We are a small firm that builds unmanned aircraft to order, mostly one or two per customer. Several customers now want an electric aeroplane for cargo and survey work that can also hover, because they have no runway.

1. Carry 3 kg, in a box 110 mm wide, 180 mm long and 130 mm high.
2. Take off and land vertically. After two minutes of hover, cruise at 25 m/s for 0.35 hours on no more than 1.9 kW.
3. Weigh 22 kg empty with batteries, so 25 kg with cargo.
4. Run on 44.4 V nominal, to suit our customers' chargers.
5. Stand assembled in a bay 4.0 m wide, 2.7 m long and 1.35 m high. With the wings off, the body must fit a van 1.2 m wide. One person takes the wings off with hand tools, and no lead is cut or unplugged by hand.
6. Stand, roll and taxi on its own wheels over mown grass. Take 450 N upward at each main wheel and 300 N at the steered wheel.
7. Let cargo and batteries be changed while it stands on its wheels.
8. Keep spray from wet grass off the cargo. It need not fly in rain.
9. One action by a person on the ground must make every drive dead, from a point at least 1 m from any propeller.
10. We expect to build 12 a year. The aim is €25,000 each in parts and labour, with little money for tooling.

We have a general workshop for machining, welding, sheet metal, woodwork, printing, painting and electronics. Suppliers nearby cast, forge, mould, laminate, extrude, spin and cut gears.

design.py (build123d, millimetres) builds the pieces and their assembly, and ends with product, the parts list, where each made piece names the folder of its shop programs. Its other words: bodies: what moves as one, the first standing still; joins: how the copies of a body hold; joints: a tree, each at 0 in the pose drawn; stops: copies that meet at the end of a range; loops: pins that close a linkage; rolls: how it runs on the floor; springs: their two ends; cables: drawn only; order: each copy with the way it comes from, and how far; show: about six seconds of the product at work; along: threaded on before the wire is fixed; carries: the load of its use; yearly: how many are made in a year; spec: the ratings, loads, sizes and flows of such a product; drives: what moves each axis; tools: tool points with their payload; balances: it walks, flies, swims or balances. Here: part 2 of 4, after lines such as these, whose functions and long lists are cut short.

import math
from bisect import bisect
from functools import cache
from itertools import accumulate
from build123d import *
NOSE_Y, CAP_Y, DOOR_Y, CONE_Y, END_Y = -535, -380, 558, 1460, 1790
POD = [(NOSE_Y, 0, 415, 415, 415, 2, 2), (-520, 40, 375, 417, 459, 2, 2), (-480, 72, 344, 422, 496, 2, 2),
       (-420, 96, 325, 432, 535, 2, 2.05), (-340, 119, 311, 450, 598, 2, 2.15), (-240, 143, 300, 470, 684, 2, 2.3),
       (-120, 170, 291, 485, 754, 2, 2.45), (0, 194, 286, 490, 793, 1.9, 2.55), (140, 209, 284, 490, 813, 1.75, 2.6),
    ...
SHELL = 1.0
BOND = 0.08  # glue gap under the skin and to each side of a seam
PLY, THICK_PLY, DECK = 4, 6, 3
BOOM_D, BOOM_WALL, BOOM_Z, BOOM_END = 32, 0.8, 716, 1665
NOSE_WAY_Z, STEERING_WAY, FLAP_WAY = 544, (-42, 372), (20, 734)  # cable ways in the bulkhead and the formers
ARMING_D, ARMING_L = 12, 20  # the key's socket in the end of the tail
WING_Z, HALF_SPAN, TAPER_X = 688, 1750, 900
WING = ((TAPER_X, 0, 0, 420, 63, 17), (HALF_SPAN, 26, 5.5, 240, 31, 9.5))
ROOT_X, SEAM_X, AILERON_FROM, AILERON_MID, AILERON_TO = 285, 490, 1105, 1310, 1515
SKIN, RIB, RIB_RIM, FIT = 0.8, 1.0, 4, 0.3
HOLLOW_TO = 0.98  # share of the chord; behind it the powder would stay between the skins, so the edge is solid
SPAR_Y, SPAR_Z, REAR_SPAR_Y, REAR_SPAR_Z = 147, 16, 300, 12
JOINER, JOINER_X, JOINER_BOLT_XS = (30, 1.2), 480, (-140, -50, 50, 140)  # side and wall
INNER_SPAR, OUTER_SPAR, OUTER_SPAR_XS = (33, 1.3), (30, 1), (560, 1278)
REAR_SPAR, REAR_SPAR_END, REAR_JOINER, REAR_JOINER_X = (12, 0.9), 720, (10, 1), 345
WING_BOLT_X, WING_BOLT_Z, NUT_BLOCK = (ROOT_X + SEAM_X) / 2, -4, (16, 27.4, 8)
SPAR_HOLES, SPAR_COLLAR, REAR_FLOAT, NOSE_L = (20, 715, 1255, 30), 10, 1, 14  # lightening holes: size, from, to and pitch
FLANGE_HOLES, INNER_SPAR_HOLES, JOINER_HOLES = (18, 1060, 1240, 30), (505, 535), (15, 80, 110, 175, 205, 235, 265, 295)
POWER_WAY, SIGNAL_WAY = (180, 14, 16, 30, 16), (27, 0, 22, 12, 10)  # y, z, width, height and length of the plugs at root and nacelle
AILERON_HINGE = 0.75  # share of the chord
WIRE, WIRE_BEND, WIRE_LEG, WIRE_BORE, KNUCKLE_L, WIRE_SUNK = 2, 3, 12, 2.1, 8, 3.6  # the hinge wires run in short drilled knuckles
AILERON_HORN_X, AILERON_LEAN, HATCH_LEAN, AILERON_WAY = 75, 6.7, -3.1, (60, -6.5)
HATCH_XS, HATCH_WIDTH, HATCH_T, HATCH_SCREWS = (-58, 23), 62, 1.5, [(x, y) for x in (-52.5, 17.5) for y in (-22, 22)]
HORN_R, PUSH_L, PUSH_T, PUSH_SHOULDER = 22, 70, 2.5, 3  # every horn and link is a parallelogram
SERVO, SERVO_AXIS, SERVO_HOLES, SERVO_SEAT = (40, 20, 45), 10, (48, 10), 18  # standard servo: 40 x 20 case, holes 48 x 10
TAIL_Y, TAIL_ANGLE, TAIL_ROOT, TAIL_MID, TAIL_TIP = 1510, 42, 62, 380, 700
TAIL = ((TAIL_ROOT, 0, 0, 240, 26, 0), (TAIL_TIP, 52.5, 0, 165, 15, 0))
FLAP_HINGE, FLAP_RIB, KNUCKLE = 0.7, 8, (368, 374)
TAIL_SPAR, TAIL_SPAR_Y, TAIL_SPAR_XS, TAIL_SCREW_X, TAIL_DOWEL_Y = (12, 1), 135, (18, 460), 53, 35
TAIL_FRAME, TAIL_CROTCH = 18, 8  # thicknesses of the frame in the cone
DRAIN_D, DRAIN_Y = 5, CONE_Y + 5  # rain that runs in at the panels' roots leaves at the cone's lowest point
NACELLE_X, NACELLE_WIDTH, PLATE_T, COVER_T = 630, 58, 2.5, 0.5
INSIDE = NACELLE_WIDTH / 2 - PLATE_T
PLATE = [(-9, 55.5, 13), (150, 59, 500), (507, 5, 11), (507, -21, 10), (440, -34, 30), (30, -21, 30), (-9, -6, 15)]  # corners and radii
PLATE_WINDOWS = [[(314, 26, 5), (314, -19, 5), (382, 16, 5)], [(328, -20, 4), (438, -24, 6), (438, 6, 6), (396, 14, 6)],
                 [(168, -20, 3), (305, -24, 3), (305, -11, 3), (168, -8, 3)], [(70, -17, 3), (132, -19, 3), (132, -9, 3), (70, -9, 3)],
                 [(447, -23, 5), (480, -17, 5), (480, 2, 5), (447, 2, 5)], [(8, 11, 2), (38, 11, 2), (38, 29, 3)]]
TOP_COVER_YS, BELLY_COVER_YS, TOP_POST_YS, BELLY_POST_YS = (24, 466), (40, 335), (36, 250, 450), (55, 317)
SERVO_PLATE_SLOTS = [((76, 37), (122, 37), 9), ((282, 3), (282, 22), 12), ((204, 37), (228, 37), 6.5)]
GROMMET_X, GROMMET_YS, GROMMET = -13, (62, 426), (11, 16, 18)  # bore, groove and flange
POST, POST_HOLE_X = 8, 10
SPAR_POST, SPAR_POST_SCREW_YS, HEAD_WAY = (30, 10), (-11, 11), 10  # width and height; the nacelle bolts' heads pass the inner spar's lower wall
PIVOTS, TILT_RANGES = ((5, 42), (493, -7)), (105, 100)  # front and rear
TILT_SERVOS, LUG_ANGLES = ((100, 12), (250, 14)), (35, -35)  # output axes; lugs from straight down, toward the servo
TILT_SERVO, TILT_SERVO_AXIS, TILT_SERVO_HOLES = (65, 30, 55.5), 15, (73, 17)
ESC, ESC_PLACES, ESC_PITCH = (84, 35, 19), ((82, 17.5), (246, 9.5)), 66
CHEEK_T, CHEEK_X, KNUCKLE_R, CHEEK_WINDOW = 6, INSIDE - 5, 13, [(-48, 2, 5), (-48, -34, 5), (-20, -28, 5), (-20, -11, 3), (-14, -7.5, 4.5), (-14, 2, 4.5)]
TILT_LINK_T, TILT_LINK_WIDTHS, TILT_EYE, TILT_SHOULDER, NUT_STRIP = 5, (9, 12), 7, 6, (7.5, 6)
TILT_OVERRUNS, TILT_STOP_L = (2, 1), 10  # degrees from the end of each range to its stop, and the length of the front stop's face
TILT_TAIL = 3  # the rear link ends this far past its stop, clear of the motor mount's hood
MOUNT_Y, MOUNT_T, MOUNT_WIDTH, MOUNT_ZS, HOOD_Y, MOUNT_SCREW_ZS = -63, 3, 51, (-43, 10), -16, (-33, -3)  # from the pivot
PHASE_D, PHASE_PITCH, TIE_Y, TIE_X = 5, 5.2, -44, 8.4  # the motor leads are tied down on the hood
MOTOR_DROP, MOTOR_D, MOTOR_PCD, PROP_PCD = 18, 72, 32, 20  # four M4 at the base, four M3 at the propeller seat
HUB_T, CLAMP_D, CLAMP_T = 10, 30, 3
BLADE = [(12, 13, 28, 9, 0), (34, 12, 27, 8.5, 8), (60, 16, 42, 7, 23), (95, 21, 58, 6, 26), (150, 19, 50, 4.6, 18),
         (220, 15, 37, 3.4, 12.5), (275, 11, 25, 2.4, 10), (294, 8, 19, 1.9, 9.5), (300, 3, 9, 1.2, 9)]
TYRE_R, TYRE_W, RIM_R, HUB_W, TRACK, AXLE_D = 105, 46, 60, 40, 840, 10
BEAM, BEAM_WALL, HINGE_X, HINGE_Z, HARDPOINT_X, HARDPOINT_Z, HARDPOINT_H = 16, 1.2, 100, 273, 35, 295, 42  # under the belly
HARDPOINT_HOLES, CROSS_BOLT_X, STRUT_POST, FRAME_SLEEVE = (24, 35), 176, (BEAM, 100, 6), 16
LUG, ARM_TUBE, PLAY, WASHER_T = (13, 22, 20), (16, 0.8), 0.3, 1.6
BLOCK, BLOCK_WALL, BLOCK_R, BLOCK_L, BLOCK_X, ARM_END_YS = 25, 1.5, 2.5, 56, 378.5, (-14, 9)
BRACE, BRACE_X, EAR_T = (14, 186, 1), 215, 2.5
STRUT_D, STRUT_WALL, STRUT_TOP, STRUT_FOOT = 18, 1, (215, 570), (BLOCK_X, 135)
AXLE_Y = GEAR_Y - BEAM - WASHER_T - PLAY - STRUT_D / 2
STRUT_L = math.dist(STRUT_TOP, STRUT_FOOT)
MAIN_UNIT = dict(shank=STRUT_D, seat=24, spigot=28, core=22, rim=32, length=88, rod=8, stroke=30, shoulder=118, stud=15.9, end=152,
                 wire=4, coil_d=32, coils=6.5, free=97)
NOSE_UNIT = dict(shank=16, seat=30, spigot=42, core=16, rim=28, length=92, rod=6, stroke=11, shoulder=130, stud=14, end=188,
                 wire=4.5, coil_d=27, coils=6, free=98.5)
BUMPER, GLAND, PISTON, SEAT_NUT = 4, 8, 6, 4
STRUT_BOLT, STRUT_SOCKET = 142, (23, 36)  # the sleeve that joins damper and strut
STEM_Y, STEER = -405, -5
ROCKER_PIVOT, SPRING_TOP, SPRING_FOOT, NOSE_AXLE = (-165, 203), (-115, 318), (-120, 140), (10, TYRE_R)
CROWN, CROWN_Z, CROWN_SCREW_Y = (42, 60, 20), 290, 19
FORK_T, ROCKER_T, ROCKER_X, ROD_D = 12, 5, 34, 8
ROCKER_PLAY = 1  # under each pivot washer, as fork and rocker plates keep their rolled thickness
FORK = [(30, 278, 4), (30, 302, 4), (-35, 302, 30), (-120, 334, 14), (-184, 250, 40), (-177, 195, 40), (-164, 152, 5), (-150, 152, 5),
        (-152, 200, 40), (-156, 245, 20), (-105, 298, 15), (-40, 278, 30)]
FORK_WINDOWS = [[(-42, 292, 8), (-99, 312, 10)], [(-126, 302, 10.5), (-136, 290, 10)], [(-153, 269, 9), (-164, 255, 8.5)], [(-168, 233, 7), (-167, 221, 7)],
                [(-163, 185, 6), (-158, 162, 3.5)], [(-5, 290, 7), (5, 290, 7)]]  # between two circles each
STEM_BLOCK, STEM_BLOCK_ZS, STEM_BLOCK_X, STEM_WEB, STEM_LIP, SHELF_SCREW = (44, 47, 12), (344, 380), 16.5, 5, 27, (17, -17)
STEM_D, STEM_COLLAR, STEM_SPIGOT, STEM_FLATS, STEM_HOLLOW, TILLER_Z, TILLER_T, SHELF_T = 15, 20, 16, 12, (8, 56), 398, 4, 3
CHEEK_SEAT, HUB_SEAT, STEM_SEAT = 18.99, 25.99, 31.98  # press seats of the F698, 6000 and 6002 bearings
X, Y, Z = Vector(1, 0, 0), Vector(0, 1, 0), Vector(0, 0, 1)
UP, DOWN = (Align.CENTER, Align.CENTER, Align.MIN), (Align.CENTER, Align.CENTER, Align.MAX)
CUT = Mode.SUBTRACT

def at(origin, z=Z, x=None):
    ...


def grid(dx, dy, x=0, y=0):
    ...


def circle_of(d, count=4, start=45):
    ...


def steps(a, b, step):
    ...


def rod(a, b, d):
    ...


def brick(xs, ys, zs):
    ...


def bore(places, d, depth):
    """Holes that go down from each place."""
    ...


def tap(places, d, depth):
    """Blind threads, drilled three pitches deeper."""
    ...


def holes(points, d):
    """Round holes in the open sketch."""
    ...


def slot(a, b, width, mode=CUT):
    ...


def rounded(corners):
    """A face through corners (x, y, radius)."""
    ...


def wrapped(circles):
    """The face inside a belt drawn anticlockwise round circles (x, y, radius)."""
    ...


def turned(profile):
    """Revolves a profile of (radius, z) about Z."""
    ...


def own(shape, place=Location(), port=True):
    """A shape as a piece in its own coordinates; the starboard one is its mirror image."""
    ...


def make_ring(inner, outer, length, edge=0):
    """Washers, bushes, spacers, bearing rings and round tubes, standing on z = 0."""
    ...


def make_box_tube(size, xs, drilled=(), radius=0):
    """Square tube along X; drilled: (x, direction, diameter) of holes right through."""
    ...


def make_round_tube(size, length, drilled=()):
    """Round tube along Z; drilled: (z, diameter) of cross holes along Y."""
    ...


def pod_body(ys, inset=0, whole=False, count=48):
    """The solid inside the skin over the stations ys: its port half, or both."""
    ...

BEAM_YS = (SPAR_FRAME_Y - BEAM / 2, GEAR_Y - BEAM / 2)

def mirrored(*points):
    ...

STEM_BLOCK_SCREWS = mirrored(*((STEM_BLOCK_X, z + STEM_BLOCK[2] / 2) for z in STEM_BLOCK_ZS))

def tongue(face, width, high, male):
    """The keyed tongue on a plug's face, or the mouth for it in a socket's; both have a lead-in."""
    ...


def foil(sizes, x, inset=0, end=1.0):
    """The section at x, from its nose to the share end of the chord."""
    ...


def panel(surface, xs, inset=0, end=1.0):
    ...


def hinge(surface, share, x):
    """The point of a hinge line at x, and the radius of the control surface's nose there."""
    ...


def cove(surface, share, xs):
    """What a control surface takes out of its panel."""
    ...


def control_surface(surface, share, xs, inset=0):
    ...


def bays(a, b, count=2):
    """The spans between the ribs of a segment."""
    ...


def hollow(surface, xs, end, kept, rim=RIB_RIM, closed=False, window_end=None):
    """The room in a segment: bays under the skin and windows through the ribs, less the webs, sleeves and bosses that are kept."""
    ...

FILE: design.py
def square(xs, side):
    return brick(xs, (SPAR_Y - side / 2, SPAR_Y + side / 2), (SPAR_Z - side / 2, SPAR_Z + side / 2))


def web(xs, y):
    return brick(xs, (y - SKIN / 2, y + SKIN / 2), (-60, 80))


def spar_walls(xs, side, rear=0, collars=False):
    """The sleeves and webs round a segment's spars, and the bores in them; along a bonded spar, a collar at each rib and a flange on the web will do."""
    (a, b), outside = xs, side + FIT + 2 * SKIN
    xs = (a - 5, b + 5)
    ribs = [(x - SPAR_COLLAR, x + SPAR_COLLAR) for x in (a, (a + b) / 2, b)]
    sleeves = [square(span, outside) for span in (ribs if collars else [xs])]
    flange = brick(xs, (SPAR_Y - SPAR_COLLAR / 2, SPAR_Y + SPAR_COLLAR / 2), (SPAR_Z - outside / 2, SPAR_Z + outside / 2))
    kept, bores = [*sleeves, *[flange] * collars, web(xs, SPAR_Y)], [square(xs, side + FIT)]
    if rear:
        spans = ribs if b < REAR_SPAR_END else [xs]
        kept += [*(rod(*((x, REAR_SPAR_Y, REAR_SPAR_Z) for x in span), rear + FIT + 2 * SKIN) for span in spans), web(xs, REAR_SPAR_Y)]
        bores.append(rod(*((x, REAR_SPAR_Y, REAR_SPAR_Z) for x in xs), rear + FIT))
    return kept, bores


def plug_seats(xs, ways=(POWER_WAY, SIGNAL_WAY)):
    """Collars for the plugs on the ribs at xs, and the bores in them"""
    def block(x, way, reach, grow):
        y, z, width, high, _ = way
        return brick((x - reach, x + reach), (y - width / 2 - grow, y + width / 2 + grow), (z - high / 2 - grow, z + high / 2 + grow))

    seats = [(x, way) for x in xs for way in ways]
    stays = [brick((x - 1.6, x + 1.6), (way[0] - 7, way[0] + 7), (-60, 80)) for x, way in seats]
    return [block(*seat, 7, 1.2) for seat in seats] + stays, [block(*seat, 8, FIT / 2) for seat in seats]


def make_wing_plug(way, male):
    """One half of a keyed plug, whose contacts float in its shell; z = 0 is where the two meet as the wing slides together."""
    _, _, width, high, length = way
    with BuildPart() as half:
        Box(width, high, length, align=DOWN)
        chamfer(half.faces().sort_by(Axis.Z)[0].edges(), 1)
        add(tongue(Location(), width, high, male), mode=Mode.ADD if male else CUT)
    return half.part


def on_bed(xs):
    """From the wing to a segment's own coordinates: it lies across the printer's room from corner to corner."""
    return Rot(42, 0, 0) * Pos(-sum(xs) / 2, -210, 0)


FAIRING_XS, INNER_XS, MIDDLE_XS = (120, ROOT_X - 0.1), (ROOT_X, SEAM_X), (SEAM_X, NACELLE_X - NACELLE_WIDTH / 2)
OUTER_XS, TAPER_XS = (NACELLE_X + NACELLE_WIDTH / 2, TAPER_X), (TAPER_X, AILERON_FROM)
SERVO_XS, COVE_XS, TIP_XS = (AILERON_FROM, AILERON_MID), (AILERON_MID, AILERON_TO), (AILERON_TO, HALF_SPAN)


def aileron_line(x):
    return hinge(WING, AILERON_HINGE, x)[0]


AILERON_AXIS = (aileron_line(AILERON_TO) - aileron_line(AILERON_FROM)).normalized()
AILERON = at(aileron_line(AILERON_FROM), AILERON_AXIS.cross(Y), AILERON_AXIS)
AILERON_DRIVE = AILERON * Pos(AILERON_HORN_X, 0, 0) * Rot(AILERON_LEAN, 0, 0)  # on the hinge, in the plane of the horns; the servo lies toward -Y
HATCH = AILERON_DRIVE * Pos(0, -PUSH_L, 0) * Rot(HATCH_LEAN, 0, 0) * Pos(0, SERVO_AXIS - SERVO[0] / 2, -SERVO[1] / 2)
AILERON_WIRE_XS = (AILERON_FROM - 10, HALF_SPAN - WIRE_SUNK)
WIRE_HEAD = at(aileron_line(AILERON_WIRE_XS[1]), AILERON_AXIS, Y - AILERON_AXIS * AILERON_AXIS.Y)  # where the wire turns aft
WIRE_SCREW = WIRE_HEAD * Pos(WIRE_LEG - 4, 2.6, WIRE / 2)
AILERON_BED = Rot(0, 45, 0) * Pos(-aileron_line(AILERON_MID))


@cache
def root_fairing():
    """The rear joiner floats fore and aft in its slot, so that it finds the wing's rear spar."""
    def rear_slot(width):
        return Solid.extrude(side_on(FAIRING_XS[0] - 5, REAR_SPAR_Y, REAR_SPAR_Z) * wrapped([(s * REAR_FLOAT, 0, width / 2) for s in (-1, 1)]), X * (ROOT_X - FAIRING_XS[0] + 10))

    kept, bores = (walls + seats for walls, seats in zip(spar_walls(FAIRING_XS, JOINER[0]), plug_seats([ROOT_X])))
    kept += [rear_slot(REAR_JOINER[0] + FIT + 2 * SKIN), web((0, ROOT_X + 5), REAR_SPAR_Y)]
    bores.append(rear_slot(REAR_JOINER[0] + FIT))
    with BuildPart() as fairing:
        add(panel(WING, FAIRING_XS))
        add(hollow(WING, FAIRING_XS, HOLLOW_TO, kept), mode=CUT)
        for solid in bores:
            add(solid, mode=CUT)
        add(Pos(0, 0, -WING_Z) * pod_body(steps(-60, 480, 12), -BOND - 0.04), mode=CUT)
    return fairing.part


def make_root_fairing(port):
    return own(root_fairing(), on_bed(FAIRING_XS), port)


def make_straight_segment(xs, spar):
    """A length of the untapered wing; it serves on both sides."""
    seats = plug_seats(xs, [SIGNAL_WAY]) if xs == OUTER_XS else plug_seats(xs)
    kept, bores = (walls + seat for walls, seat in zip(spar_walls(xs, spar[0], REAR_SPAR[0], collars=True), seats))
    if xs == INNER_XS:
        seat = Vector(WING_BOLT_X, SPAR_Y, WING_BOLT_Z)
        kept.append(rod(seat - Z * 30, seat + Z * 10, 14))
        bores += [rod(seat - Z * 30, seat, 10), rod(seat - Z, seat + Z * 10, 5.5)]
    if xs == OUTER_XS:
        bores += [rod(*((sum(xs) / 2 + s * AILERON_WAY[0], SPAR_Y + y, AILERON_WAY[1]) for y in (-2, 2)), 8) for s in (-1, 1)]
    with BuildPart() as segment:
        add(panel(WING, xs))
        add(hollow(WING, xs, HOLLOW_TO, kept), mode=CUT)
        for solid in bores:
            add(solid, mode=CUT)
    return own(segment.part, on_bed(xs))


def spigot(x):
    """Beyond the spar's end, a segment plugs into the sleeve of the one before it."""
    add(square((x - 30, x + 4), OUTER_SPAR[0]))
    add(square((x, x + 4), OUTER_SPAR[0] + 1))
    add(square((x - 31, x + 5), OUTER_SPAR[0] - 2 * RIB), mode=CUT)


@cache
def tapered_segment(xs):
    kept, bores = spar_walls(xs, OUTER_SPAR[0], collars=xs == TAPER_XS)
    wire = [aileron_line(x) for x in (AILERON_WIRE_XS[0] - 1, HALF_SPAN + 2)]
    if xs == TAPER_XS:
        kept += [web((xs[0] - 5, xs[1] + 5), aileron_line(xs[1]).Y), rod(wire[0] - AILERON_AXIS * 2, aileron_line(xs[1] + 5), 9)]
        bores.append(rod(*wire, WIRE_BORE))
    else:
        bores.append(cove(WING, AILERON_HINGE, (xs[0] - 1, xs[1] + 1)))
    if xs == SERVO_XS:
        (left, right), half = HATCH_XS, HATCH_WIDTH / 2
        kept += [HATCH * brick((left - 1.5, right + 1.5), (-half - 1.2, half + 1.2), (-6, 1.5))]
        bores += [HATCH * brick((left - FIT, right + FIT), (-half - FIT, half + FIT), (-8, 0)), HATCH * brick((left + 11, right - 11), (2 - half, half - 2), (-1, 3)),
                  *(HATCH * rod((x, y, -1), (x, y, 11), 2.4) for x, y in HATCH_SCREWS)]
    with BuildPart() as segment:
        add(panel(WING, xs))
        add(hollow(WING, xs, HOLLOW_TO, kept) if xs == TAPER_XS else hollow(WING, xs, AILERON_HINGE - 0.047, kept, window_end=0.68), mode=CUT)
        if xs == SERVO_XS:
            add([HATCH * rod((x, y, 0), (x, y, 10), 7) for x, y in HATCH_SCREWS])
        for solid in bores:
            add(solid, mode=CUT)
        if xs == COVE_XS:
            spigot(xs[0])
    return segment.part


def make_tapered_segment(xs, port):
    return own(tapered_segment(xs), on_bed(xs), port)


def funnel(mouth, way):
    """Leads a hinge wire into the knuckle that begins at mouth."""
    return Solid.make_cone(3.6, 0.9, 4, Plane(mouth - way, z_dir=way))


def wire_slot(head):
    """Room for the bent end of a hinge wire; the Z of head points out along the wire and its X along the leg."""
    half = WIRE / 2 + FIT
    return [head * brick((-half, reach), (-half, half), (-deep, 8)) for reach, deep in ((WIRE_LEG + 1, WIRE / 2), (WIRE_BEND + 0.5, WIRE_BEND - 0.5))]


@cache
def wing_tip():
    """The aileron's wire goes in from the tip, where a screw holds its bent end."""
    (a, b), way = TIP_XS, AILERON_AXIS
    inner, outer = aileron_line(a + KNUCKLE_L), WIRE_HEAD.position - way * (KNUCKLE_L + 2)
    kept = [square((a - 5, a + 3), OUTER_SPAR[0] + 2), web((a - 5, b + 5), SPAR_Y), rod(aileron_line(a - 3), inner, 9),
            WIRE_HEAD * brick((-4, WIRE_LEG + 3), (-15, 15), (-KNUCKLE_L - 2, 8))]
    with BuildPart() as tip:
        add(panel(WING, TIP_XS))
        add(hollow(WING, TIP_XS, 0.965, kept, closed=True, window_end=0.68), mode=CUT)
        spigot(a)
        for solid in (rod(aileron_line(a - 3), WIRE_HEAD.position, WIRE_BORE), rod(inner + way, outer - way, 2 * WIRE), funnel(inner, -way), *wire_slot(WIRE_HEAD),
                      WIRE_SCREW * rod((0, 0, 0), (0, 0, 8), 6.2), WIRE_SCREW * rod((0, 0, 1), (0, 0, -12), 2.4)):
            add(solid, mode=CUT)
    return tip.part


def make_wing_tip(port):
    return own(wing_tip(), Pos(-AILERON_TO, 0, 0), port)


def surface_horn(drive, depth):
    """The horn under a control surface whose skin lies depth below the hinge."""
    return drive * Solid.extrude(Plane.YZ * wrapped([(0, -HORN_R, 4.5), (19, 4.5 - depth, 1), (5, 3 - depth, 1)]), -X * 6)


def moving_surface(surface, share, xs, drive=None, notch=None, bosses=(0, 1)):
    """An aileron or flap: a hollow section with a short knuckle at each end for its hinge wire, and a rib behind its horn."""
    a, b = xs
    ends = [hinge(surface, share, x)[0] for x in xs]
    inner = [hinge(surface, share, x)[0] for x in (a + KNUCKLE_L, (notch[0] if notch else b) - KNUCKLE_L)]
    way = (ends[1] - ends[0]).normalized()
    with BuildPart() as room:
        add([control_surface(surface, share, span, SKIN) for span in bays(a, b)])
        add([brick(sorted((mouth.X, end.X + s)), (0, end.Y + 8), (-40, 40)) for mouth, end, s in zip(inner, ends, (-1, 1))], mode=CUT)
        if drive:
            add(drive * brick((-KNUCKLE_L - 1, 0), (-30, HORN_R), (-30, 30)), mode=CUT)
            if surface == WING:
                add(drive * brick((-1.5, 0), (0, 150), (-30, 30)), mode=CUT)
    with BuildPart() as moving:
        add(control_surface(surface, share, xs))
        if drive:
            add(surface_horn(drive, hinge(surface, share, drive.position.X)[1]))
        add([rod(ends[k] - way * 0.8, ends[k] + way * 0.8, 7) for k in bosses])
        add(room.part, mode=CUT)
        for solid in (rod(ends[0] - way * 3, ends[1] + way * 3, WIRE_BORE), rod(inner[0] + way, inner[1] - way, 2 * WIRE), funnel(inner[0], -way), funnel(inner[1], way),
                      rod(ends[0] - way * 3 + Y * 12, ends[1] + way * 3 + Y * 12, 4.5)):  # the last lets the powder out
            add(solid, mode=CUT)
        if notch:
            add(brick(notch, (0, ends[0].Y + 7), (-20, 20)), mode=CUT)
        if drive:
            bore([drive * at((0, 0, -HORN_R), X)], 4, 6)
    return moving.part


@cache
def aileron():
    return moving_surface(WING, AILERON_HINGE, (AILERON_FROM + 1.5, AILERON_TO - 1.5), AILERON_DRIVE)


def make_aileron(port):
    return own(aileron(), AILERON_BED, port)


def make_servo_hatch():
    """The aileron servo is screwed to its two lugs"""
    left, right = HATCH_XS
    with BuildPart() as hatch:
        with BuildSketch():
            with Locations(((left + right) / 2, 0)):
                RectangleRounded(right - left, HATCH_WIDTH, 2)
            with Locations((-1.5, 0)):
                RectangleRounded(8, 46, 2, mode=CUT)
            holes(HATCH_SCREWS, 3.2)
        extrude(amount=-HATCH_T)
        with Locations(*[(-SERVO_SEAT - 5, s * (SERVO_HOLES[0] / 2 + 0.3), 0) for s in (-1, 1)]):
            Box(10, 8, SERVO[1], align=UP)
        bore([at((-SERVO_SEAT, y, z), X) for y, z in grid(*SERVO_HOLES, 0, SERVO[1] / 2)], 2.4, 10)
    return hatch.part


def make_wing_joiner():
    return make_box_tube(JOINER, (-JOINER_X, JOINER_X), [*((x, Y, 5.5) for x in JOINER_BOLT_XS), *((s * WING_BOLT_X, Z, 5.5) for s in (-1, 1)),
                                                         *((s * x, Y, SPAR_HOLES[0]) for x in JOINER_HOLES for s in (-1, 1))])


def make_joiner_nose():
    """Leads the wing's spar onto the joiner."""
    side, wall = JOINER
    with BuildPart() as nose:
        with BuildSketch():
            Rectangle(side - FIT, side - FIT)
        extrude(amount=NOSE_L, taper=12)
        Box(side - 2 * wall - FIT, side - 2 * wall - FIT, 8, align=DOWN)
        Box(side - 9, side - 9, 2 * NOSE_L + 2, mode=CUT)
    return nose.part


def make_rear_joiner_nose():
    d, wall = REAR_JOINER
    shank = d / 2 - wall - FIT / 2
    with BuildPart() as nose:
        turned([(0, -8), (shank - 0.5, -8), (shank, -7.5), (shank, 0), ((d - FIT) / 2, 0), (2, NOSE_L), (0, NOSE_L)])
    return nose.part


def make_tapped_bar(size):
    """With an M5 through its middle: the nut block in the joiner takes a wing bolt, and the strut post spreads a strut's offset load over the gear frame."""
    with BuildPart() as block:
        Box(*size, align=UP)
        Hole(2.5)
    return block.part


def make_crush_sleeve(tube, hole):
    """Stands between the walls of a square tube where a bolt goes through it."""
    length = tube[0] - 2 * tube[1] - 0.1
    return own(make_ring(hole, round(hole + 3.5), length, 0.3), Pos(0, 0, -length / 2))


SPAR_BOLTS = [(NACELLE_X + s * POST_HOLE_X, Z, 5.5) for s in (-1, 1)]


def make_inner_spar():
    """The nacelle bolts bear on the outer spar and draw it up, so that this spar's upper wall is clamped between it and the nacelle's post."""
    with BuildPart() as spar:
        add(make_box_tube(INNER_SPAR, (ROOT_X + 35, OUTER_XS[0]), [(WING_BOLT_X, Z, 5.5), *SPAR_BOLTS, *((x, Y, SPAR_HOLES[0]) for x in INNER_SPAR_HOLES)]))
        bore([(x, 0, 0) for x, _, _ in SPAR_BOLTS], HEAD_WAY, INNER_SPAR[0])
    return spar.part


def make_rear_joiner():
    return make_round_tube(REAR_JOINER, 2 * REAR_JOINER_X)


def make_rear_spar():
    return make_round_tube(REAR_SPAR, REAR_SPAR_END - ROOT_X - 1)


def make_hinge_wire(length):
    """Along Z from its point; its other end is bent toward X to draw it out by."""
    with BuildPart() as wire:
        with BuildLine():
            FilletPolyline((0, 0, 0), (0, 0, length), (WIRE_LEG, 0, length), radius=WIRE_BEND)
        with BuildSketch():
            Circle(WIRE / 2)
        sweep()
        chamfer(wire.faces().filter_by(GeomType.PLANE).edges(), 0.5)
    return wire.part


def make_outer_spar():
    return make_box_tube(OUTER_SPAR, OUTER_SPAR_XS, SPAR_BOLTS + [(x, way, d) for way, (d, *run) in ((Y, SPAR_HOLES), (Z, FLANGE_HOLES)) for x in steps(*run)])


FLAP_Y = hinge(TAIL, FLAP_HINGE, TAIL_ROOT)[0].Y
FLAP_XS = (TAIL_ROOT + FLAP_RIB, TAIL_TIP - FLAP_RIB)
PANEL = Pos(0, TAIL_Y, BOOM_Z) * Rot(0, -TAIL_ANGLE, 0)
FLAP_DRIVE = Pos(TAIL_ROOT + SERVO_SEAT, FLAP_Y, 0)
TAIL_SERVO_Y = FLAP_Y - PUSH_L + SERVO_AXIS - SERVO[0] / 2  # the middle of its case
FLAP_WIRE_HEAD = at((TAIL_ROOT + WIRE / 2 + 0.1, FLAP_Y, 0), -X, Y)  # the cone's stub shuts its bent end in
FLAP_PEG_Y = FLAP_Y + 22
ARMING = at((0, END_Y, POD[-1][3]), Y, Z)


def along_tail(xs, y, d):
    return rod((xs[0], y, 0), (xs[1], y, 0), d)


@cache
def tail_segment(root):
    xs = (TAIL_ROOT + 0.1, TAIL_MID) if root else (TAIL_MID, TAIL_TIP)
    sleeve = (0, TAIL_SPAR_XS[1] + 1)
    kept = [along_tail((0, sleeve[1] + RIB), TAIL_SPAR_Y, TAIL_SPAR[0] + FIT + 2 * SKIN), web((0, TAIL_TIP + 5), TAIL_SPAR_Y), web((TAIL_ROOT + 30, TAIL_TIP + 5), 82)]
    if root:
        kept += [along_tail((0, TAIL_ROOT + 24), TAIL_DOWEL_Y, 10), web((0, TAIL_ROOT + 23), TAIL_DOWEL_Y)]
    with BuildPart() as segment:
        add(panel(TAIL, xs))
        add(hollow(TAIL, xs, FLAP_HINGE - 0.05, kept, rim=3, closed=not root, window_end=0.635), mode=CUT)
        add(cove(TAIL, FLAP_HINGE, (FLAP_XS[0], xs[1] + 1) if root else (xs[0] - 1, FLAP_XS[1])), mode=CUT)
        add(along_tail(sleeve, TAIL_SPAR_Y, TAIL_SPAR[0] + FIT), mode=CUT)
        if root:
            add(Pos(KNUCKLE[0], 0, 0) * Solid.extrude(Plane.YZ * wrapped([(FLAP_Y - 8, 0, 1.8), (FLAP_Y, 0, 3.6)]), X * (KNUCKLE[1] - KNUCKLE[0])))
            add(along_tail((0, TAIL_ROOT + 21), TAIL_DOWEL_Y, 6.1), mode=CUT)
            add(brick((0, TAIL_ROOT + 14), (TAIL_SERVO_Y - 28, TAIL_SERVO_Y + 28), (-10.5, 10.5)), mode=CUT)
            add(brick((0, TAIL_ROOT + SERVO_SEAT + 2), (FLAP_Y - PUSH_L - 12, FLAP_Y - PUSH_L + 12), (-20, 0)), mode=CUT)
            for solid in wire_slot(FLAP_WIRE_HEAD):
                add(solid, mode=CUT)
        add(along_tail((0, TAIL_TIP + 1), FLAP_Y, WIRE_BORE), mode=CUT)
    return segment.part


def make_tail_root_segment(port):
    return own(tail_segment(True), port=port)


def make_tail_tip_segment():
    return tail_segment(False)


@cache
def inner_flap():
    with BuildPart() as flap:
        add(moving_surface(TAIL, FLAP_HINGE, (FLAP_XS[0] + 1.1, TAIL_MID), FLAP_DRIVE, (KNUCKLE[0] - 0.5, KNUCKLE[1] + 0.5), (0,)))
        add(along_tail((TAIL_MID - 2, TAIL_MID + 1), FLAP_PEG_Y, 3 + FIT), mode=CUT)
    return flap.part


def make_inner_flap(port):
    return own(inner_flap(), port=port)


def make_outer_flap():
    """Its peg and the hinge wire line it up with the inner flap while the glue sets."""
    with BuildPart() as flap:
        add(moving_surface(TAIL, FLAP_HINGE, (TAIL_MID, FLAP_XS[1] - 1.1), bosses=(1,)))
        add(along_tail((TAIL_MID - 3, TAIL_MID + 0.5), FLAP_PEG_Y, 3))
    return flap.part


def make_tail_spar():
    return make_round_tube(TAIL_SPAR, TAIL_SPAR_XS[1] - TAIL_SPAR_XS[0], [(TAIL_SCREW_X - TAIL_SPAR_XS[0], 3.4)])


def make_spar_plug():
    """Bonded into the root of a tail spar; it takes the tail screw."""
    d = TAIL_SPAR[0] - 2 * TAIL_SPAR[1] - 0.1
    with BuildPart() as plug:
        add(make_ring(0, d, TAIL_ROOT - TAIL_SPAR_XS[0]))
        bore([at((0, d, TAIL_SCREW_X - TAIL_SPAR_XS[0]), Y)], 3, 2 * d)
    return plug.part


def make_tail_cone():
    """Closes the boom; each stub holds a flap servo and the sockets of a tail panel. A Y-shaped frame joins both spar sockets to each other and to the boom."""
    def pair(*solids):
        return [side for solid in solids for side in (PANEL * solid, (PANEL * solid).mirror(Plane.YZ))]

    def round_boom(start, end, d):
        return rod((0, start, BOOM_Z), (0, end, BOOM_Z), d)

    def spar_span(thick):
        return TAIL_SPAR_Y - thick / 2, TAIL_SPAR_Y + thick / 2

    screw, spar_y, mouth = Vector(TAIL_SCREW_X, TAIL_SPAR_Y, -8.5), TAIL_Y + TAIL_SPAR_Y, CONE_Y + 30
    webs = [brick((-x, x), (CONE_Y, mouth), (BOOM_Z - z, BOOM_Z + z)) for x, z in ((RIB / 2, 60), (60, RIB / 2))]  # tie the front sleeve to the skin
    frame = [round_boom(2 * spar_y - BOOM_END, BOOM_END + 2.5, BOOM_D + 3), round_boom(spar_y - TAIL_FRAME / 2, spar_y + TAIL_FRAME / 2, BOOM_D + 10),
             brick((-60, 60), (spar_y - RIB, spar_y + RIB), (BOOM_Z - 60, BOOM_Z + 60)),
             *pair(brick((0, 70), spar_span(TAIL_FRAME - 0.4), (-15, 15)), brick((0, 70), spar_span(TAIL_CROTCH), (0, 50)))]
    kept = [round_boom(CONE_Y - 5, mouth, BOOM_D + 3), *webs, *frame, rod(ARMING.position, ARMING.position - Y * 12, ARMING_D + 4),
            *pair(brick((33, 70), (TAIL_SERVO_Y - 29, TAIL_SERVO_Y + 29), (-11.5, 11.5)), along_tail((38, 70), TAIL_DOWEL_Y, 9.5))]
    bores = [round_boom(CONE_Y - 5, BOOM_END + 0.5, BOOM_D + FIT), round_boom(BOOM_END, BOOM_END + 5, BOOM_D - 4), rod(ARMING.position + Y, ARMING.position - Y * 14, ARMING_D + 0.2),
             *(rod((x, CONE_Y - 1, z), (x, CONE_Y + 3, z), 7) for x, z in mirrored(FLAP_WAY)), rod((0, DRAIN_Y, BOOM_Z - 60), (0, DRAIN_Y, BOOM_Z - 35), DRAIN_D),
             *pair(brick((34.5, 70), (TAIL_SERVO_Y - 20.3, TAIL_SERVO_Y + 20.3), (-10.3, 10.3)), along_tail((28, 40), TAIL_SERVO_Y - 12, 10),
                   along_tail((TAIL_SPAR_XS[0] - 0.5, 70), TAIL_SPAR_Y, TAIL_SPAR[0] + FIT), along_tail((41, 70), TAIL_DOWEL_Y, 6.2),
                   rod(screw - Z * 6, screw, 6.5), rod(screw - Z, screw + Z * 17, 3.4),
                   *(rod((TAIL_ROOT - 10, y, z), (70, y, z), 2.4) for y, z in grid(*SERVO_HOLES, TAIL_SERVO_Y)))]
    with BuildPart() as room:
        add(pod_body(steps(CONE_Y + 2, END_Y - 2, 22), SHELL, True, 16))
        add(pair(panel(TAIL, (20, TAIL_ROOT - 2), SHELL, 0.9)))
        for solid in kept:
            add(solid, mode=CUT)
    with BuildPart() as cone:
        add(pod_body(steps(CONE_Y + 0.1, END_Y, 22), 0, True, 16))
        add(pair(panel(TAIL, (16, TAIL_ROOT))))
        add(room.part, mode=CUT)
        for solid in bores:
            add(solid, mode=CUT)
    return cone.part


def make_servo_case(size, axis, pattern, top, seat, hole):
    """The output axis is Z and the horn's outer face z = 0; top and seat are the depths of the case and of the flanges' underside."""
    length, width, deep = size
    middle = axis - length / 2
    with BuildPart() as case:
        with Locations((middle, 0, -top)):
            Box(length, width, deep - top, align=DOWN)
        fillet(case.edges().filter_by(Axis.Z), 2)
        with BuildSketch(Plane.XY.offset(-seat)):
            with Locations((middle, 0)):
                RectangleRounded(pattern[0] + 2 * hole - 1, width - 1, 2)
            holes(grid(*pattern, middle), hole)
        extrude(amount=3)
        bore([(0, 0, -top)], 0.3 * width + 0.1, 8)
    return case.part


def make_servo_output():
    """The output shaft with its aluminium horn along X."""
    with BuildPart() as horn:
        extrude(wrapped([(0, 0, 6), (HORN_R, 0, 4)]), amount=-4)
        Cylinder(5, 6.3, align=DOWN)
        Cylinder(3, 14, align=DOWN)
        bore([(HORN_R, 0, 0)], 3, 4)
    return horn.part


def make_tilt_servo_shaft():
    with BuildPart() as shaft:
        with Locations((0, 0, -3)):
            Cylinder(4.5, 11, align=DOWN)
        bore([(0, 0, -3)], 3, 8)
    return shaft.part


def make_tilt_horn():
    """Goes on the shaft's spline once the servo is in its plate."""
    with BuildPart() as horn:
        extrude(wrapped([(0, 0, 8), (HORN_R, 0, 6)]), amount=-5)
        Cylinder(7, 7.2, align=DOWN)
        bore([(0, 0, -3)], 9, 5)
        CounterBoreHole(1.6, 3.1, 1.8)
        bore([(HORN_R, 0, 0)], 5, 5)
    return horn.part


def make_link(length, thick, eye, waist, stop=()):
    with BuildPart() as link:
        with BuildSketch():
            Rectangle(length, waist, align=(Align.MIN, Align.CENTER))
            if stop:
                add(rounded(stop))
            with Locations((0, 0), (length, 0)):
                Circle(eye + 0.25)
            holes([(0, 0), (length, 0)], eye)
        extrude(amount=thick)
    return link.part


def make_push_link():
    return make_link(PUSH_L, PUSH_T, 4, 5)


# ================================================================ Nacelles
def on_edge(k, y):
    """The place at y on the side plates' edge from corner k to the next; Z points out and X across the nacelle."""
    (y0, z0, _), (y1, z1, _) = PLATE[k], PLATE[k + 1]
    return at((0, y, z0 + (z1 - z0) * (y - y0) / (y1 - y0)), (0, z0 - z1, y1 - y0), X)


TOP_POSTS = [on_edge(int(y > PLATE[1][0]), y) for y in TOP_POST_YS]
GROMMETS = [on_edge(k, y) * Pos(GROMMET_X, 0, COVER_T / 2) for k, y in enumerate(GROMMET_YS)]
BELLY_POSTS = [on_edge(4, y) for y in BELLY_POST_YS]
POSTS = [place * Pos(0, 0, -POST / 2) for place in TOP_POSTS + BELLY_POSTS]
SPAR_POST_Z = SPAR_Z + (INNER_SPAR[0] + SPAR_POST[1]) / 2
POST_ENDS = [(place.position.Y, place.position.Z) for place in POSTS] + [(SPAR_Y + y, SPAR_POST_Z) for y in SPAR_POST_SCREW_YS]
ESC_SCREWS = [(y + s * ESC_PITCH / 2, z) for y, z in ESC_PLACES for s in (-1, 1)]
TILT_SERVO_MIDDLES = [(y + TILT_SERVO_AXIS - TILT_SERVO[0] / 2, z) for y, z in TILT_SERVOS]
TILT_SERVO_SCREWS = [p for middle in TILT_SERVO_MIDDLES for p in grid(*TILT_SERVO_HOLES, *middle)]
LUGS = [(HORN_R * math.sin(math.radians(a)), -HORN_R * math.cos(math.radians(a))) for a in LUG_ANGLES]
TILT_LINK_LS = [math.dist(*ends) for ends in zip(PIVOTS, TILT_SERVOS)]


def make_side_plate(servo_side):
    """Its x and y are the wing's y and z. One plate carries the tilt servos, the other the controllers, whose fins stand in the air that passes through"""
    outside = at((0, 0, PLATE_T)) if servo_side else at((0, 0, 0), -Z, X)
    with BuildPart() as plate:
        with BuildSketch():
            add(rounded(PLATE))
            with Locations((SPAR_Y, SPAR_Z)):
                Rectangle(INNER_SPAR[0] + FIT, INNER_SPAR[0] + 2 * FIT, mode=CUT)
            holes([(REAR_SPAR_Y, REAR_SPAR_Z)], REAR_SPAR[0] + 0.3)
            holes(PIVOTS, 5.3)
            for y, z, width, high, _ in (POWER_WAY, SIGNAL_WAY):
                with Locations((y, z)):
                    Rectangle(width + FIT, high + FIT, mode=CUT)
            add([rounded(window) for window in PLATE_WINDOWS], mode=CUT)
            if servo_side:
                with Locations(*TILT_SERVO_MIDDLES):
                    RectangleRounded(TILT_SERVO[0] + 0.6, TILT_SERVO[1] + 0.6, 1.5, mode=CUT)
                holes(TILT_SERVO_SCREWS, 4.2)
                for window in SERVO_PLATE_SLOTS:
                    slot(*window)
        extrude(amount=PLATE_T)
        with Locations(*[Pos(*p) * outside for p in POST_ENDS + ([] if servo_side else ESC_SCREWS)]):
            CounterSinkHole(1.7, 3.4, counter_sink_angle=90)
    return plate.part


def cover_screws(posts):
    return [place * Pos(s * POST_HOLE_X, 0, COVER_T) for place in posts for s in (-1, 1)]


def make_top_cover():
    ends = [on_edge(k, y) for k, y in enumerate(TOP_COVER_YS)]
    with BuildPart() as cover:
        with BuildSketch(Plane.YZ):
            with BuildLine():
                FilletPolyline(*[(p.Y, p.Z) for p in (ends[0].position, Vector(0, *PLATE[1][:2]), ends[1].position)], radius=PLATE[1][2])
                offset(amount=COVER_T, side=Side.LEFT)
            make_face()
        extrude(amount=NACELLE_WIDTH / 2, both=True)
        bore([place * Pos(0, 0, 1) for place in cover_screws(TOP_POSTS)], 3.4, 3)
        bore([place * Pos(0, 0, 1.5) for place in GROMMETS], GROMMET[1], 3)
    return cover.part

def make_grommet(sizes, wall):
    inner, groove, flange, half = (size / 2 for size in (*sizes, wall))
    side = [(inner, half + 2), (groove - 0.5, half + 2), (flange, half + 0.8), (flange, half), (groove, half)]
    with BuildPart() as grommet:
        turned(side + [(r, -z) for r, z in side[::-1]])
    return grommet.part


BELLY_COVER = on_edge(4, BELLY_COVER_YS[0])


def make_belly_cover():
    local = [(BELLY_COVER.inverse() * place).position for place in (on_edge(4, BELLY_COVER_YS[1]), *cover_screws(BELLY_POSTS))]
    with BuildPart() as cover:
        with BuildSketch():
            with Locations((0, local[0].Y / 2)):
                RectangleRounded(NACELLE_WIDTH, abs(local[0].Y), 3)
            holes([(p.X, p.Y) for p in local[1:]], 3.4)
            with Locations((0, -50), (0, -210)), GridLocations(1, 12, 1, 4):
                SlotOverall(34, 5, mode=CUT)  # vents under the controllers
        extrude(amount=COVER_T)
    return cover.part


def make_post(width=POST, high=POST, hole=3, screw_ys=(0,)):
    with BuildPart() as post:
        Box(2 * INSIDE, width, high)
        tap([at(way * INSIDE + Y * y, way) for way in (X, -X) for y in screw_ys], 3, 8.5)
        bore([(s * POST_HOLE_X, 0, high / 2) for s in (-1, 1)], hole, high)
    return post.part


def make_tapped_spar_post():
    """Lies flat on the inner spar and carries the nacelle."""
    return make_post(*SPAR_POST, 5, SPAR_POST_SCREW_YS)


def make_cradle_cheek():
    """Its x and y are the cradle's y and z, from the pivot. One lug hole serves at the front, the other at the rear."""
    front, top = MOUNT_Y + MOUNT_T, MOUNT_ZS[1] - MOUNT_T
    with BuildPart() as cheek:
        with BuildSketch() as outline:
            add(wrapped([(front + 4, top - 4, 4), (front + 4, MOUNT_ZS[0] + 6, 4), (*LUGS[0], 7), (-4, top - 4, 4)]))
            add(wrapped([(*LUGS[0], 7), (0, 0, KNUCKLE_R)]))
            fillet(outline.vertices().sort_by_distance((-KNUCKLE_R, top, 0))[0], 4.5)
            holes([(0, 0)], CHEEK_SEAT)
            add(rounded(CHEEK_WINDOW), mode=CUT)
            holes(LUGS, 5)
        extrude(amount=CHEEK_T / 2, both=True)
        tap([at((front, z, 0), -X) for z in MOUNT_SCREW_ZS], 3, 8.5)
    return cheek.part


MOTOR_SCREWS = [(x, z - MOTOR_DROP) for x, z in circle_of(MOTOR_PCD)]
MOUNT_SCREWS = [(s * CHEEK_X, z) for s in (-1, 1) for z in MOUNT_SCREW_ZS]
MOUNT_HOLES = ((MOTOR_SCREWS, 4.5), (MOUNT_SCREWS, 3.4), ([(0, -MOTOR_DROP)], 22))


def make_motor_mount():
    (low, high), t = MOUNT_ZS, MOUNT_T
    with BuildPart() as mount:
        with BuildSketch(Plane.YZ):
            add(rounded([(MOUNT_Y, low, 0), (MOUNT_Y + t, low, 0), (MOUNT_Y + t, high - t, t), (HOOD_Y, high - t, 0), (HOOD_Y, high, 0), (MOUNT_Y, high, 2 * t)]))
        extrude(amount=MOUNT_WIDTH / 2, both=True)
        for points, d in MOUNT_HOLES:
            bore([at((x, MOUNT_Y, z), -Y) for x, z in points], d, t)
        bore([(x, y, high) for x, y in mirrored((TIE_X, TIE_Y))], 3.2, t)
    return mount.part


def tilt_stop(k):
    """A hump on the front link (0) or a tail on the rear one (1), which meets the tilt axle before the blades can reach the wing."""
    slope = math.asin(abs(PIVOTS[k][1] - TILT_SERVOS[k][1]) / TILT_LINK_LS[k])
    to_axle = slope + math.radians(90 + abs(LUG_ANGLES[k]) - TILT_RANGES[k] - TILT_OVERRUNS[k])
    x, y = HORN_R * math.cos(to_axle), ROD_D / 2 - HORN_R * math.sin(to_axle)
    if k:
        return [(0, y, 0), (0, -y, 0), (-x - TILT_TAIL, -y, 1.5), (-x - TILT_TAIL, y, 1.5)]
    return [(0, 0, 0), (0, -TILT_LINK_WIDTHS[0] / 2, 0), (x - TILT_STOP_L / 2, y, 10), (x + TILT_STOP_L / 2, y, 10), (TILT_LINK_LS[0], 0, 0)]


def make_tilt_link(k):
    return make_link(TILT_LINK_LS[k], TILT_LINK_T, TILT_EYE, TILT_LINK_WIDTHS[k], tilt_stop(k))


def make_nut_strip():
    """Takes the two screws at one end of a tilt servo."""
    with BuildPart() as strip:
        with BuildSketch():
            SlotCenterToCenter(TILT_SERVO_HOLES[1], NUT_STRIP[0], rotation=90)
            holes([(0, s * TILT_SERVO_HOLES[1] / 2) for s in (-1, 1)], 4)
        extrude(amount=-NUT_STRIP[1])
    return strip.part


def make_loop(width, high, thick, wide, radius):
    """A strap or cable tie drawn tight round a rectangle."""
    with BuildPart() as loop:
        with BuildSketch(Plane.XZ):
            RectangleRounded(width + 2 * thick, high + 2 * thick, radius + thick)
            RectangleRounded(width, high, radius, mode=CUT)
        extrude(amount=wide / 2, both=True)
    return loop.part


def make_motor_base(length):
    top = length - 9
    with BuildPart() as base:
        turned([(9.5, 0), (21, 0), (21, 3), (MOTOR_D / 2 - 1, 3), (MOTOR_D / 2 - 1, 7), (12, 7), (12, top), (9.5, top), (9.5, top - 6), (8, top - 6), (8, 8), (9.5, 8)])
        bore([(x, y, 7) for x, y in circle_of(54, 6, 0)], 11, 4)
        bore([(x, y, 7) for x, y in circle_of(MOTOR_PCD)], 4, 7)
    return base.part


def make_motor_stator(length):
    with BuildPart() as stator:
        with BuildSketch(Plane.XY.offset(11)):
            Circle(31.5)
            Circle(12, mode=CUT)
            with PolarLocations(27, 18):
                Rectangle(14, 2, mode=CUT)
        extrude(amount=length - 22)
    return stator.part


def make_motor_bell(length):
    r, top = MOTOR_D / 2, length - 9
    with BuildPart() as bell:
        turned([(0, 1), (4, 1), (4, top), (5.5, top), (5.5, top + 0.5), (15, top + 0.5), (15, top + 2), (32.2, top + 2), (32.2, 7.6), (r, 7.6), (r, top + 3), (r - 2, top + 5),
                (16, top + 6), (15, length), (4.98, length), (4.98, length + 6), (0, length + 6)])
        with BuildSketch(Plane.XY.offset(top + 1)):
            with PolarLocations(24.5, 6):
                SlotOverall(17, 10, rotation=90)
        extrude(amount=6, mode=CUT)
        bore([(x, y, length) for x, y in circle_of(PROP_PCD)], 3, 8.5)
    return bell.part


@cache
def make_propeller(anticlockwise):
    """Pulls toward +Z; the hand is as seen from there."""
    if not anticlockwise:
        return own(make_propeller(True), port=False)
    with BuildPart() as propeller:
        blade = Solid.make_loft([Rot(pitch, 0, 0) * foil((-edge, 0, chord, thick, min(0.03 * chord, pitch / 10)), r).mirror(Plane.XZ) for r, edge, chord, thick, pitch in BLADE])
        add([blade, blade.rotate(Axis.Z, 180)])
        Cylinder(17, HUB_T)
        bore([(x, y, HUB_T / 2) for x, y in circle_of(PROP_PCD)], 3.2, HUB_T)
        Hole(5)
    return propeller.part


def make_propeller_clamp():
    with BuildPart() as clamp:
        with BuildSketch():
            Circle(CLAMP_D / 2)
            holes(circle_of(PROP_PCD), 3.4)
            holes([(0, 0)], 6)
        extrude(amount=CLAMP_T)
    return clamp.part


def make_controller():
    length, width, high = ESC
    with BuildPart() as esc:
        Box(length, width, high, align=UP)
        fillet(esc.edges().filter_by(Axis.Z), 3)
        with Locations((0, 0, high)), GridLocations(1, 5, 1, 6):
            Box(length - 20, 2.5, 4, align=DOWN, mode=CUT)
        bore([at((s * ESC_PITCH / 2, 0, 0), -Z) for s in (-1, 1)], 3, 8.5)
    return esc.part


# ================================================================ Landing gear
def make_tyre():
    half = TYRE_W / 2
    with BuildPart() as tyre:
        with BuildSketch(Plane.XZ):
            add(rounded([(RIM_R, 7 - half, 0), (RIM_R + 12, -half, 14), (TYRE_R, -half, 20), (TYRE_R, half, 20), (RIM_R + 12, half, 14), (RIM_R, half - 7, 0)]))
        revolve(axis=Axis.Z)
        with PolarLocations(0, 16, 11), Locations(*[Pos(TYRE_R + 1, 0, s * 10) * Rot(s * 35, 0, 0) * Rot(0, -s * 22, 0) for s in (-1, 1)]):
            Box(7.4, 2.5, 20, mode=CUT)  # chevron tread
    return tyre.part


def make_wheel_hub():
    half, rim = HUB_W / 2, TYRE_W / 2 - 7
    side = [(11, 0), (11, half - 8), (HUB_SEAT / 2, half - 8), (HUB_SEAT / 2, half), (17, half), (19, 3), (RIM_R - 5, 2), (RIM_R - 3, rim), (RIM_R, rim)]
    with BuildPart() as hub:
        turned(side[1:] + [(r, -z) for r, z in side[:0:-1]])
        bore([(x, y, half) for x, y in circle_of(74, 5)], 24, HUB_W)
    return hub.part


def make_gear_beam():
    return make_box_tube((BEAM, BEAM_WALL), (-HINGE_X - LUG[0] / 2, HINGE_X + LUG[0] / 2), [(s * x, way, 6.6) for s in (-1, 1) for x, way in ((HINGE_X, Y), (HARDPOINT_X, Z))])


def make_cross_tube():
    return make_box_tube((BEAM, BEAM_WALL), (-STRUT_TOP[0] - 9, STRUT_TOP[0] + 9), [(s * x, Y, d) for s in (-1, 1) for x, d in ((STRUT_TOP[0], 6.6), (CROSS_BOLT_X, 5.5))])


def make_hardpoint():
    with BuildPart() as block:
        Box(BEAM, BEAM, HARDPOINT_H, align=UP)
        tap([at((0, 0, 0), -Z)], 6, 13)
        bore([at((0, BEAM / 2, z), Y) for z in HARDPOINT_HOLES], 4, BEAM)
    return block.part


def make_hinge_lug():
    with BuildPart() as lug:
        Box(*LUG)
        bore([at(Y * LUG[1] / 2, Y)], 10, LUG[1])
    return lug.part


LUG_YS = [y - BEAM / 2 - WASHER_T - PLAY - LUG[1] / 2 for y in BEAM_YS]
ARM_ENDS = [(Vector(HINGE_X + LUG[0] / 2, y, HINGE_Z), Vector(BLOCK_X - BLOCK / 2, AXLE_Y + end, TYRE_R)) for y, end in zip(LUG_YS, ARM_END_YS)]


def arm_tube_cut(k):
    """Length of the front (0) or rear (1) tube of a V-arm, and the mitre of both its ends."""
    run = ARM_ENDS[k][1] - ARM_ENDS[k][0]
    return run.length, run.get_angle(X)


def make_arm_tube(k):
    length, mitre = arm_tube_cut(k)
    normal = Vector(-math.sin(math.radians(mitre)), 0, math.cos(math.radians(mitre)))
    with BuildPart() as tube:
        with Locations((0, 0, length / 2)):
            Cylinder(ARM_TUBE[0] / 2, length + 40)
        Hole(ARM_TUBE[0] / 2 - ARM_TUBE[1])
        split(bisect_by=Plane((0, 0, 0), z_dir=normal))
        split(bisect_by=Plane((0, 0, length), z_dir=-normal))
    return tube.part


def make_arm_brace():
    with BuildPart() as brace:
        with BuildSketch():
            RectangleRounded(*BRACE[:2], 2)
        extrude(amount=BRACE[2])
    return brace.part


def make_axle_block():
    return make_box_tube((BLOCK, BLOCK_WALL), (-BLOCK_L / 2, BLOCK_L / 2), [(0, Y, 14.1)], BLOCK_R)


def make_strut_ear():
    foot = TYRE_R + BLOCK / 2 - STRUT_FOOT[1]
    with BuildPart() as ear:
        with BuildSketch():
            add(rounded([(-10, foot, 0), (10, foot, 0), (10, 10, 9), (-10, 10, 9)]))
            Circle(3.2, mode=CUT)
        extrude(amount=EAR_T / 2, both=True)
    return ear.part


def make_main_axle():
    """z = 0 is the shoulder that the inner bearing stands on."""
    back, r, end = BLOCK_X - BLOCK / 2 - (TRACK - HUB_W) / 2, AXLE_D / 2 - 0.01, HUB_W - 0.3
    with BuildPart() as axle:
        turned([(0, back), (6.6, back), (7, back + 0.4), (7, 0), (r, 0), (r, end - 0.4), (r - 0.4, end), (0, end)])
        tap([(0, 0, end)], 5, 12)
        bore([at((0, 0, back), -Z)], 10, -back - 8)
    return axle.part


def damper_mouth(unit):
    """Where a damper's body begins when it is drawn out."""
    return unit["spigot"] + BUMPER + unit["stroke"]


def make_damper_rod(unit):
    """The piston rod with its eye and the spring's first seat; the valves are left off"""
    shank, rim, core, stem = (unit[size] / 2 for size in ("shank", "rim", "core", "rod"))
    seat, top, piston = unit["seat"], unit["spigot"], damper_mouth(unit) + GLAND
    with BuildPart() as piston_rod:
        turned([(0, -9), (shank - 1, -9), (shank, -8), (shank, seat - 4), (rim, seat - 4), (rim, seat), (core, seat), (core, top - 0.5), (core - 0.5, top), (stem, top),
                (stem, piston), (core - 2.03, piston), (core - 2.03, piston + PISTON), (0, piston + PISTON)])
        bore([at(Y * shank, Y)], ROD_D + 0.05, 2 * shank)
    return piston_rod.part


def make_damper_body(unit, cross, way, cross_d):
    """The oil cylinder, threaded for the seat nut; it ends in a stud with a cross hole."""
    core, stud, gland, start, shoulder, end = unit["core"] / 2, unit["stud"] / 2, unit["rod"] / 2 + 0.02, damper_mouth(unit), unit["shoulder"], unit["end"]
    floor = start + GLAND + PISTON + unit["stroke"] + 4
    with BuildPart() as body:
        turned([(gland, start), (core - 0.5, start), (core, start + 0.5), (core, shoulder), (stud, shoulder), (stud, end - 1), (stud - 1, end), (0, end),
                (0, floor), (core - 2, floor), (core - 2, start + GLAND), (gland, start + GLAND)])
        bore([at(way * stud + Z * cross, way)], cross_d, 2 * stud)
    return body.part


def make_seat_nut(unit):
    with BuildPart() as nut:
        add(make_ring(unit["core"], unit["rim"], SEAT_NUT, 0.4))
        bore([(x, y, SEAT_NUT) for x, y in circle_of(unit["rim"], 6)], 3, SEAT_NUT)
    return nut.part


def make_spring(unit):
    return make_ring(unit["coil_d"] - 2 * unit["wire"], unit["coil_d"], unit["length"])


def make_strut_tube():
    start = MAIN_UNIT["shoulder"]
    with BuildPart() as tube:
        add(make_round_tube((STRUT_D, STRUT_WALL), STRUT_L + 11 - start, [(STRUT_L - start, ROD_D + 0.05)]))
        bore([at((STRUT_D, 0, STRUT_BOLT - start), X)], 5.2, 2 * STRUT_D)
    return tube.part


def make_strut_socket():
    """Bonded on the strut's end, where it more than triples the wall under the cross bolt."""
    d, length = STRUT_SOCKET
    with BuildPart() as socket:
        add(make_ring(STRUT_D + 0.1, d, length, 0.5))
        bore([at((d, 0, STRUT_BOLT - MAIN_UNIT["shoulder"]), X)], 5.2, 2 * d)
    return socket.part


def make_fork_plate():
    """Its x and y are the fork's y and z."""
    with BuildPart() as plate:
        with BuildSketch():
            add(rounded(FORK))
            add([wrapped(window) for window in FORK_WINDOWS], mode=CUT)
            holes([(s * CROWN_SCREW_Y, CROWN_Z) for s in (-1, 1)] + [SPRING_TOP], 5.3)
            holes([ROCKER_PIVOT], ROD_D)
        extrude(amount=FORK_T / 2, both=True)
    return plate.part


def make_rocker_link():
    with BuildPart() as link:
        with BuildSketch():
            add(wrapped([(*ROCKER_PIVOT, 11), (*SPRING_FOOT, 9), (*NOSE_AXLE, 11)]))
            add(wrapped([(-146, 187, 6), (-112, 156, 7), (-70, 134, 8), (-14, 115, 5)]), mode=CUT)
            holes([ROCKER_PIVOT, NOSE_AXLE], 10)
            holes([SPRING_FOOT], 5.3)
        extrude(amount=ROCKER_T / 2, both=True)
    return link.part


def make_crown():
    with BuildPart() as crown:
        with BuildSketch():
            RectangleRounded(*CROWN[:2], 4)
            Circle(STEM_SPIGOT / 2, mode=CUT)
        extrude(amount=CROWN[2] / 2, both=True)
        tap([at(way * CROWN[0] / 2 + Y * s * CROWN_SCREW_Y, way) for way in (X, -X) for s in (-1, 1)], 5, 14.5)
        bore([at(X * CROWN[0] / 2, X)], 5, CROWN[0])
    return crown.part


def make_stem():
    """z = 0 is the middle of the crown."""
    half, shoulder, top = CROWN[2] / 2, STEM_BLOCK_ZS[0] - CROWN_Z, TILLER_Z - 0.2 - CROWN_Z
    spigot, collar, journal = STEM_SPIGOT / 2 - 0.01, STEM_COLLAR / 2, STEM_D / 2 - 0.005
    with BuildPart() as stem:
        turned([(0, -half), (spigot - 0.5, -half), (spigot, 0.5 - half), (spigot, half), (collar, half), (collar, shoulder), (journal, shoulder), (journal, top - 0.5), (journal - 0.5, top), (0, top)])
        with Locations(*[(0, s * (STEM_FLATS / 2 + 2), top) for s in (-1, 1)]):
            Box(STEM_D, 4, TILLER_T + 0.3, align=DOWN, mode=CUT)
        tap([(0, 0, top)], 6, 14)
        bore([at((0, 0, -half), -Z)], STEM_HOLLOW[0], STEM_HOLLOW[1])
        bore([at(X * spigot, X)], 5, STEM_SPIGOT)
    return stem.part


def make_stem_block():
    """One bore holds both 6002 bearings; the upper one lies between its lip and the steering shelf. The back stands on the nose bulkhead."""
    width, deep, high = STEM_BLOCK
    back, upper = CAP_Y - STEM_Y, STEM_BLOCK_ZS[1] - STEM_BLOCK_ZS[0]
    top = upper + high
    with BuildPart() as block:
        extrude(rounded([(-width / 2, back - deep, 4), (width / 2, back - deep, 4), (width / 2, back, 1), (-width / 2, back, 1)]), amount=top)
        bore([at((0, 0, 0), -Z)], STEM_SEAT, upper + 9)
        Hole(STEM_LIP / 2)
        add(brick((-width, width), (-deep, back - STEM_WEB), (high, upper)), mode=CUT)
        with Locations(*[(x, y, top) for x, y in mirrored(SHELF_SCREW)]):
            CounterSinkHole(1.7, 3.4, high + 1, counter_sink_angle=90)
        tap([at((x, back, z - STEM_BLOCK_ZS[0]), Y) for x, z in STEM_BLOCK_SCREWS], 5, 10.5)
    return block.part


STEER_SERVO_Y = -PUSH_L - SERVO_AXIS + SERVO[0] / 2  # the middle of its case


def make_steering_shelf():
    half = STEM_BLOCK[0] / 2
    with BuildPart() as shelf:
        with BuildSketch():
            add(rounded([(half, -11.5, 3), (-half, -11.5, 3), (-half, -26, 3), (-15, STEER_SERVO_Y - 30, 4), (15, STEER_SERVO_Y - 30, 4), (half, -26, 3)]))
            with Locations((0, STEER_SERVO_Y)):
                RectangleRounded(SERVO[1] + 0.5, SERVO[0] + 0.5, 1.5, mode=CUT)
            holes(grid(*SERVO_HOLES[::-1], 0, STEER_SERVO_Y) + mirrored(SHELF_SCREW), 3)
        extrude(amount=-SHELF_T)
    return shelf.part


def make_tiller():
    with BuildSketch() as keyhole:
        Circle(STEM_D / 2 + 0.05)
        Rectangle(STEM_D + 2, STEM_FLATS + 0.1, mode=Mode.INTERSECT)
    with BuildPart() as tiller:
        with BuildSketch():
            add(wrapped([(0, 0, 12), (HORN_R, 0, 5)]))
            add(keyhole.sketch, mode=CUT)
            holes([(HORN_R, 0)], 3)
        extrude(amount=-TILLER_T)
    return tiller.part


def make_pivot_sleeve(length):
    return make_ring(6.1, ROD_D - 0.03, length, 0.2)


def make_axle_spacer(length):
    return make_ring(AXLE_D + 0.1, 14, length, 0.3)


def make_rod_spacer(length):
    return make_ring(ROD_D + 0.1, 12, length, 0.3)


def make_beam_spacer():
    return make_ring(6.4, 12, BEAM_SPACER, 0.3)


def make_frame_sleeve():
    """Bonded into the gear frame, so that the cross tube is bolted to the strut post on metal and not on wood"""
    return make_ring(5.5, FRAME_SLEEVE, PLY, 0.3)


def make_stem_spacer():
    return make_ring(STEM_D + 0.1, STEM_COLLAR, STEM_SPACER, 0.3)


def make_tiller_washer():
    return make_ring(STEM_D + 0.1, STEM_COLLAR, TILLER_SPACER, 0.3)


def make_bumper(unit):
    return make_ring(unit["rod"], unit["core"] - 2, BUMPER)


# Lengths of the turned and sawn rods and spacers
HINGE_SLEEVE, STRUT_SLEEVE = LUG[1] + 2 * PLAY, STRUT_D + 2 * PLAY
PIVOT_ROD, NOSE_AXLE_L = 2 * (ROCKER_X + ROCKER_T + ROCKER_PLAY), 2 * (ROCKER_X + ROCKER_T - 0.2)
TOP_SPACER, FOOT_SPACER = (CROWN[0] - NOSE_UNIT["shank"]) / 2 - 0.2, ROCKER_X - NOSE_UNIT["stud"] / 2 - 0.2
HUB_SPACER, WHEEL_SPACER = HUB_W - 16, ROCKER_X - HUB_W / 2
STEM_SPACER, TILLER_SPACER = STEM_BLOCK_ZS[1] - STEM_BLOCK_ZS[0] - 9, TILLER_Z - TILLER_T - STEM_BLOCK_ZS[1] - 9
BEAM_SPACER = HARDPOINT_Z - HINGE_Z - BEAM / 2
AILERON_WIRE = (aileron_line(AILERON_WIRE_XS[1]) - aileron_line(AILERON_WIRE_XS[0])).length
FLAP_WIRE = TAIL_TIP - 1 - FLAP_WIRE_HEAD.position.X


# ================================================================ Places; of two, the port one comes first
SIDES = {"port": 1, "starboard": -1}
ON_WING = Pos(0, 0, WING_Z)


def frame_place(y, thick):
    return at((0, y + thick, 0), -Y, X)


def side_on(x=0, y=0, z=0):
    """For a plate whose x and y are the aircraft's y and z."""
    return at((x, y, z), X, Y)
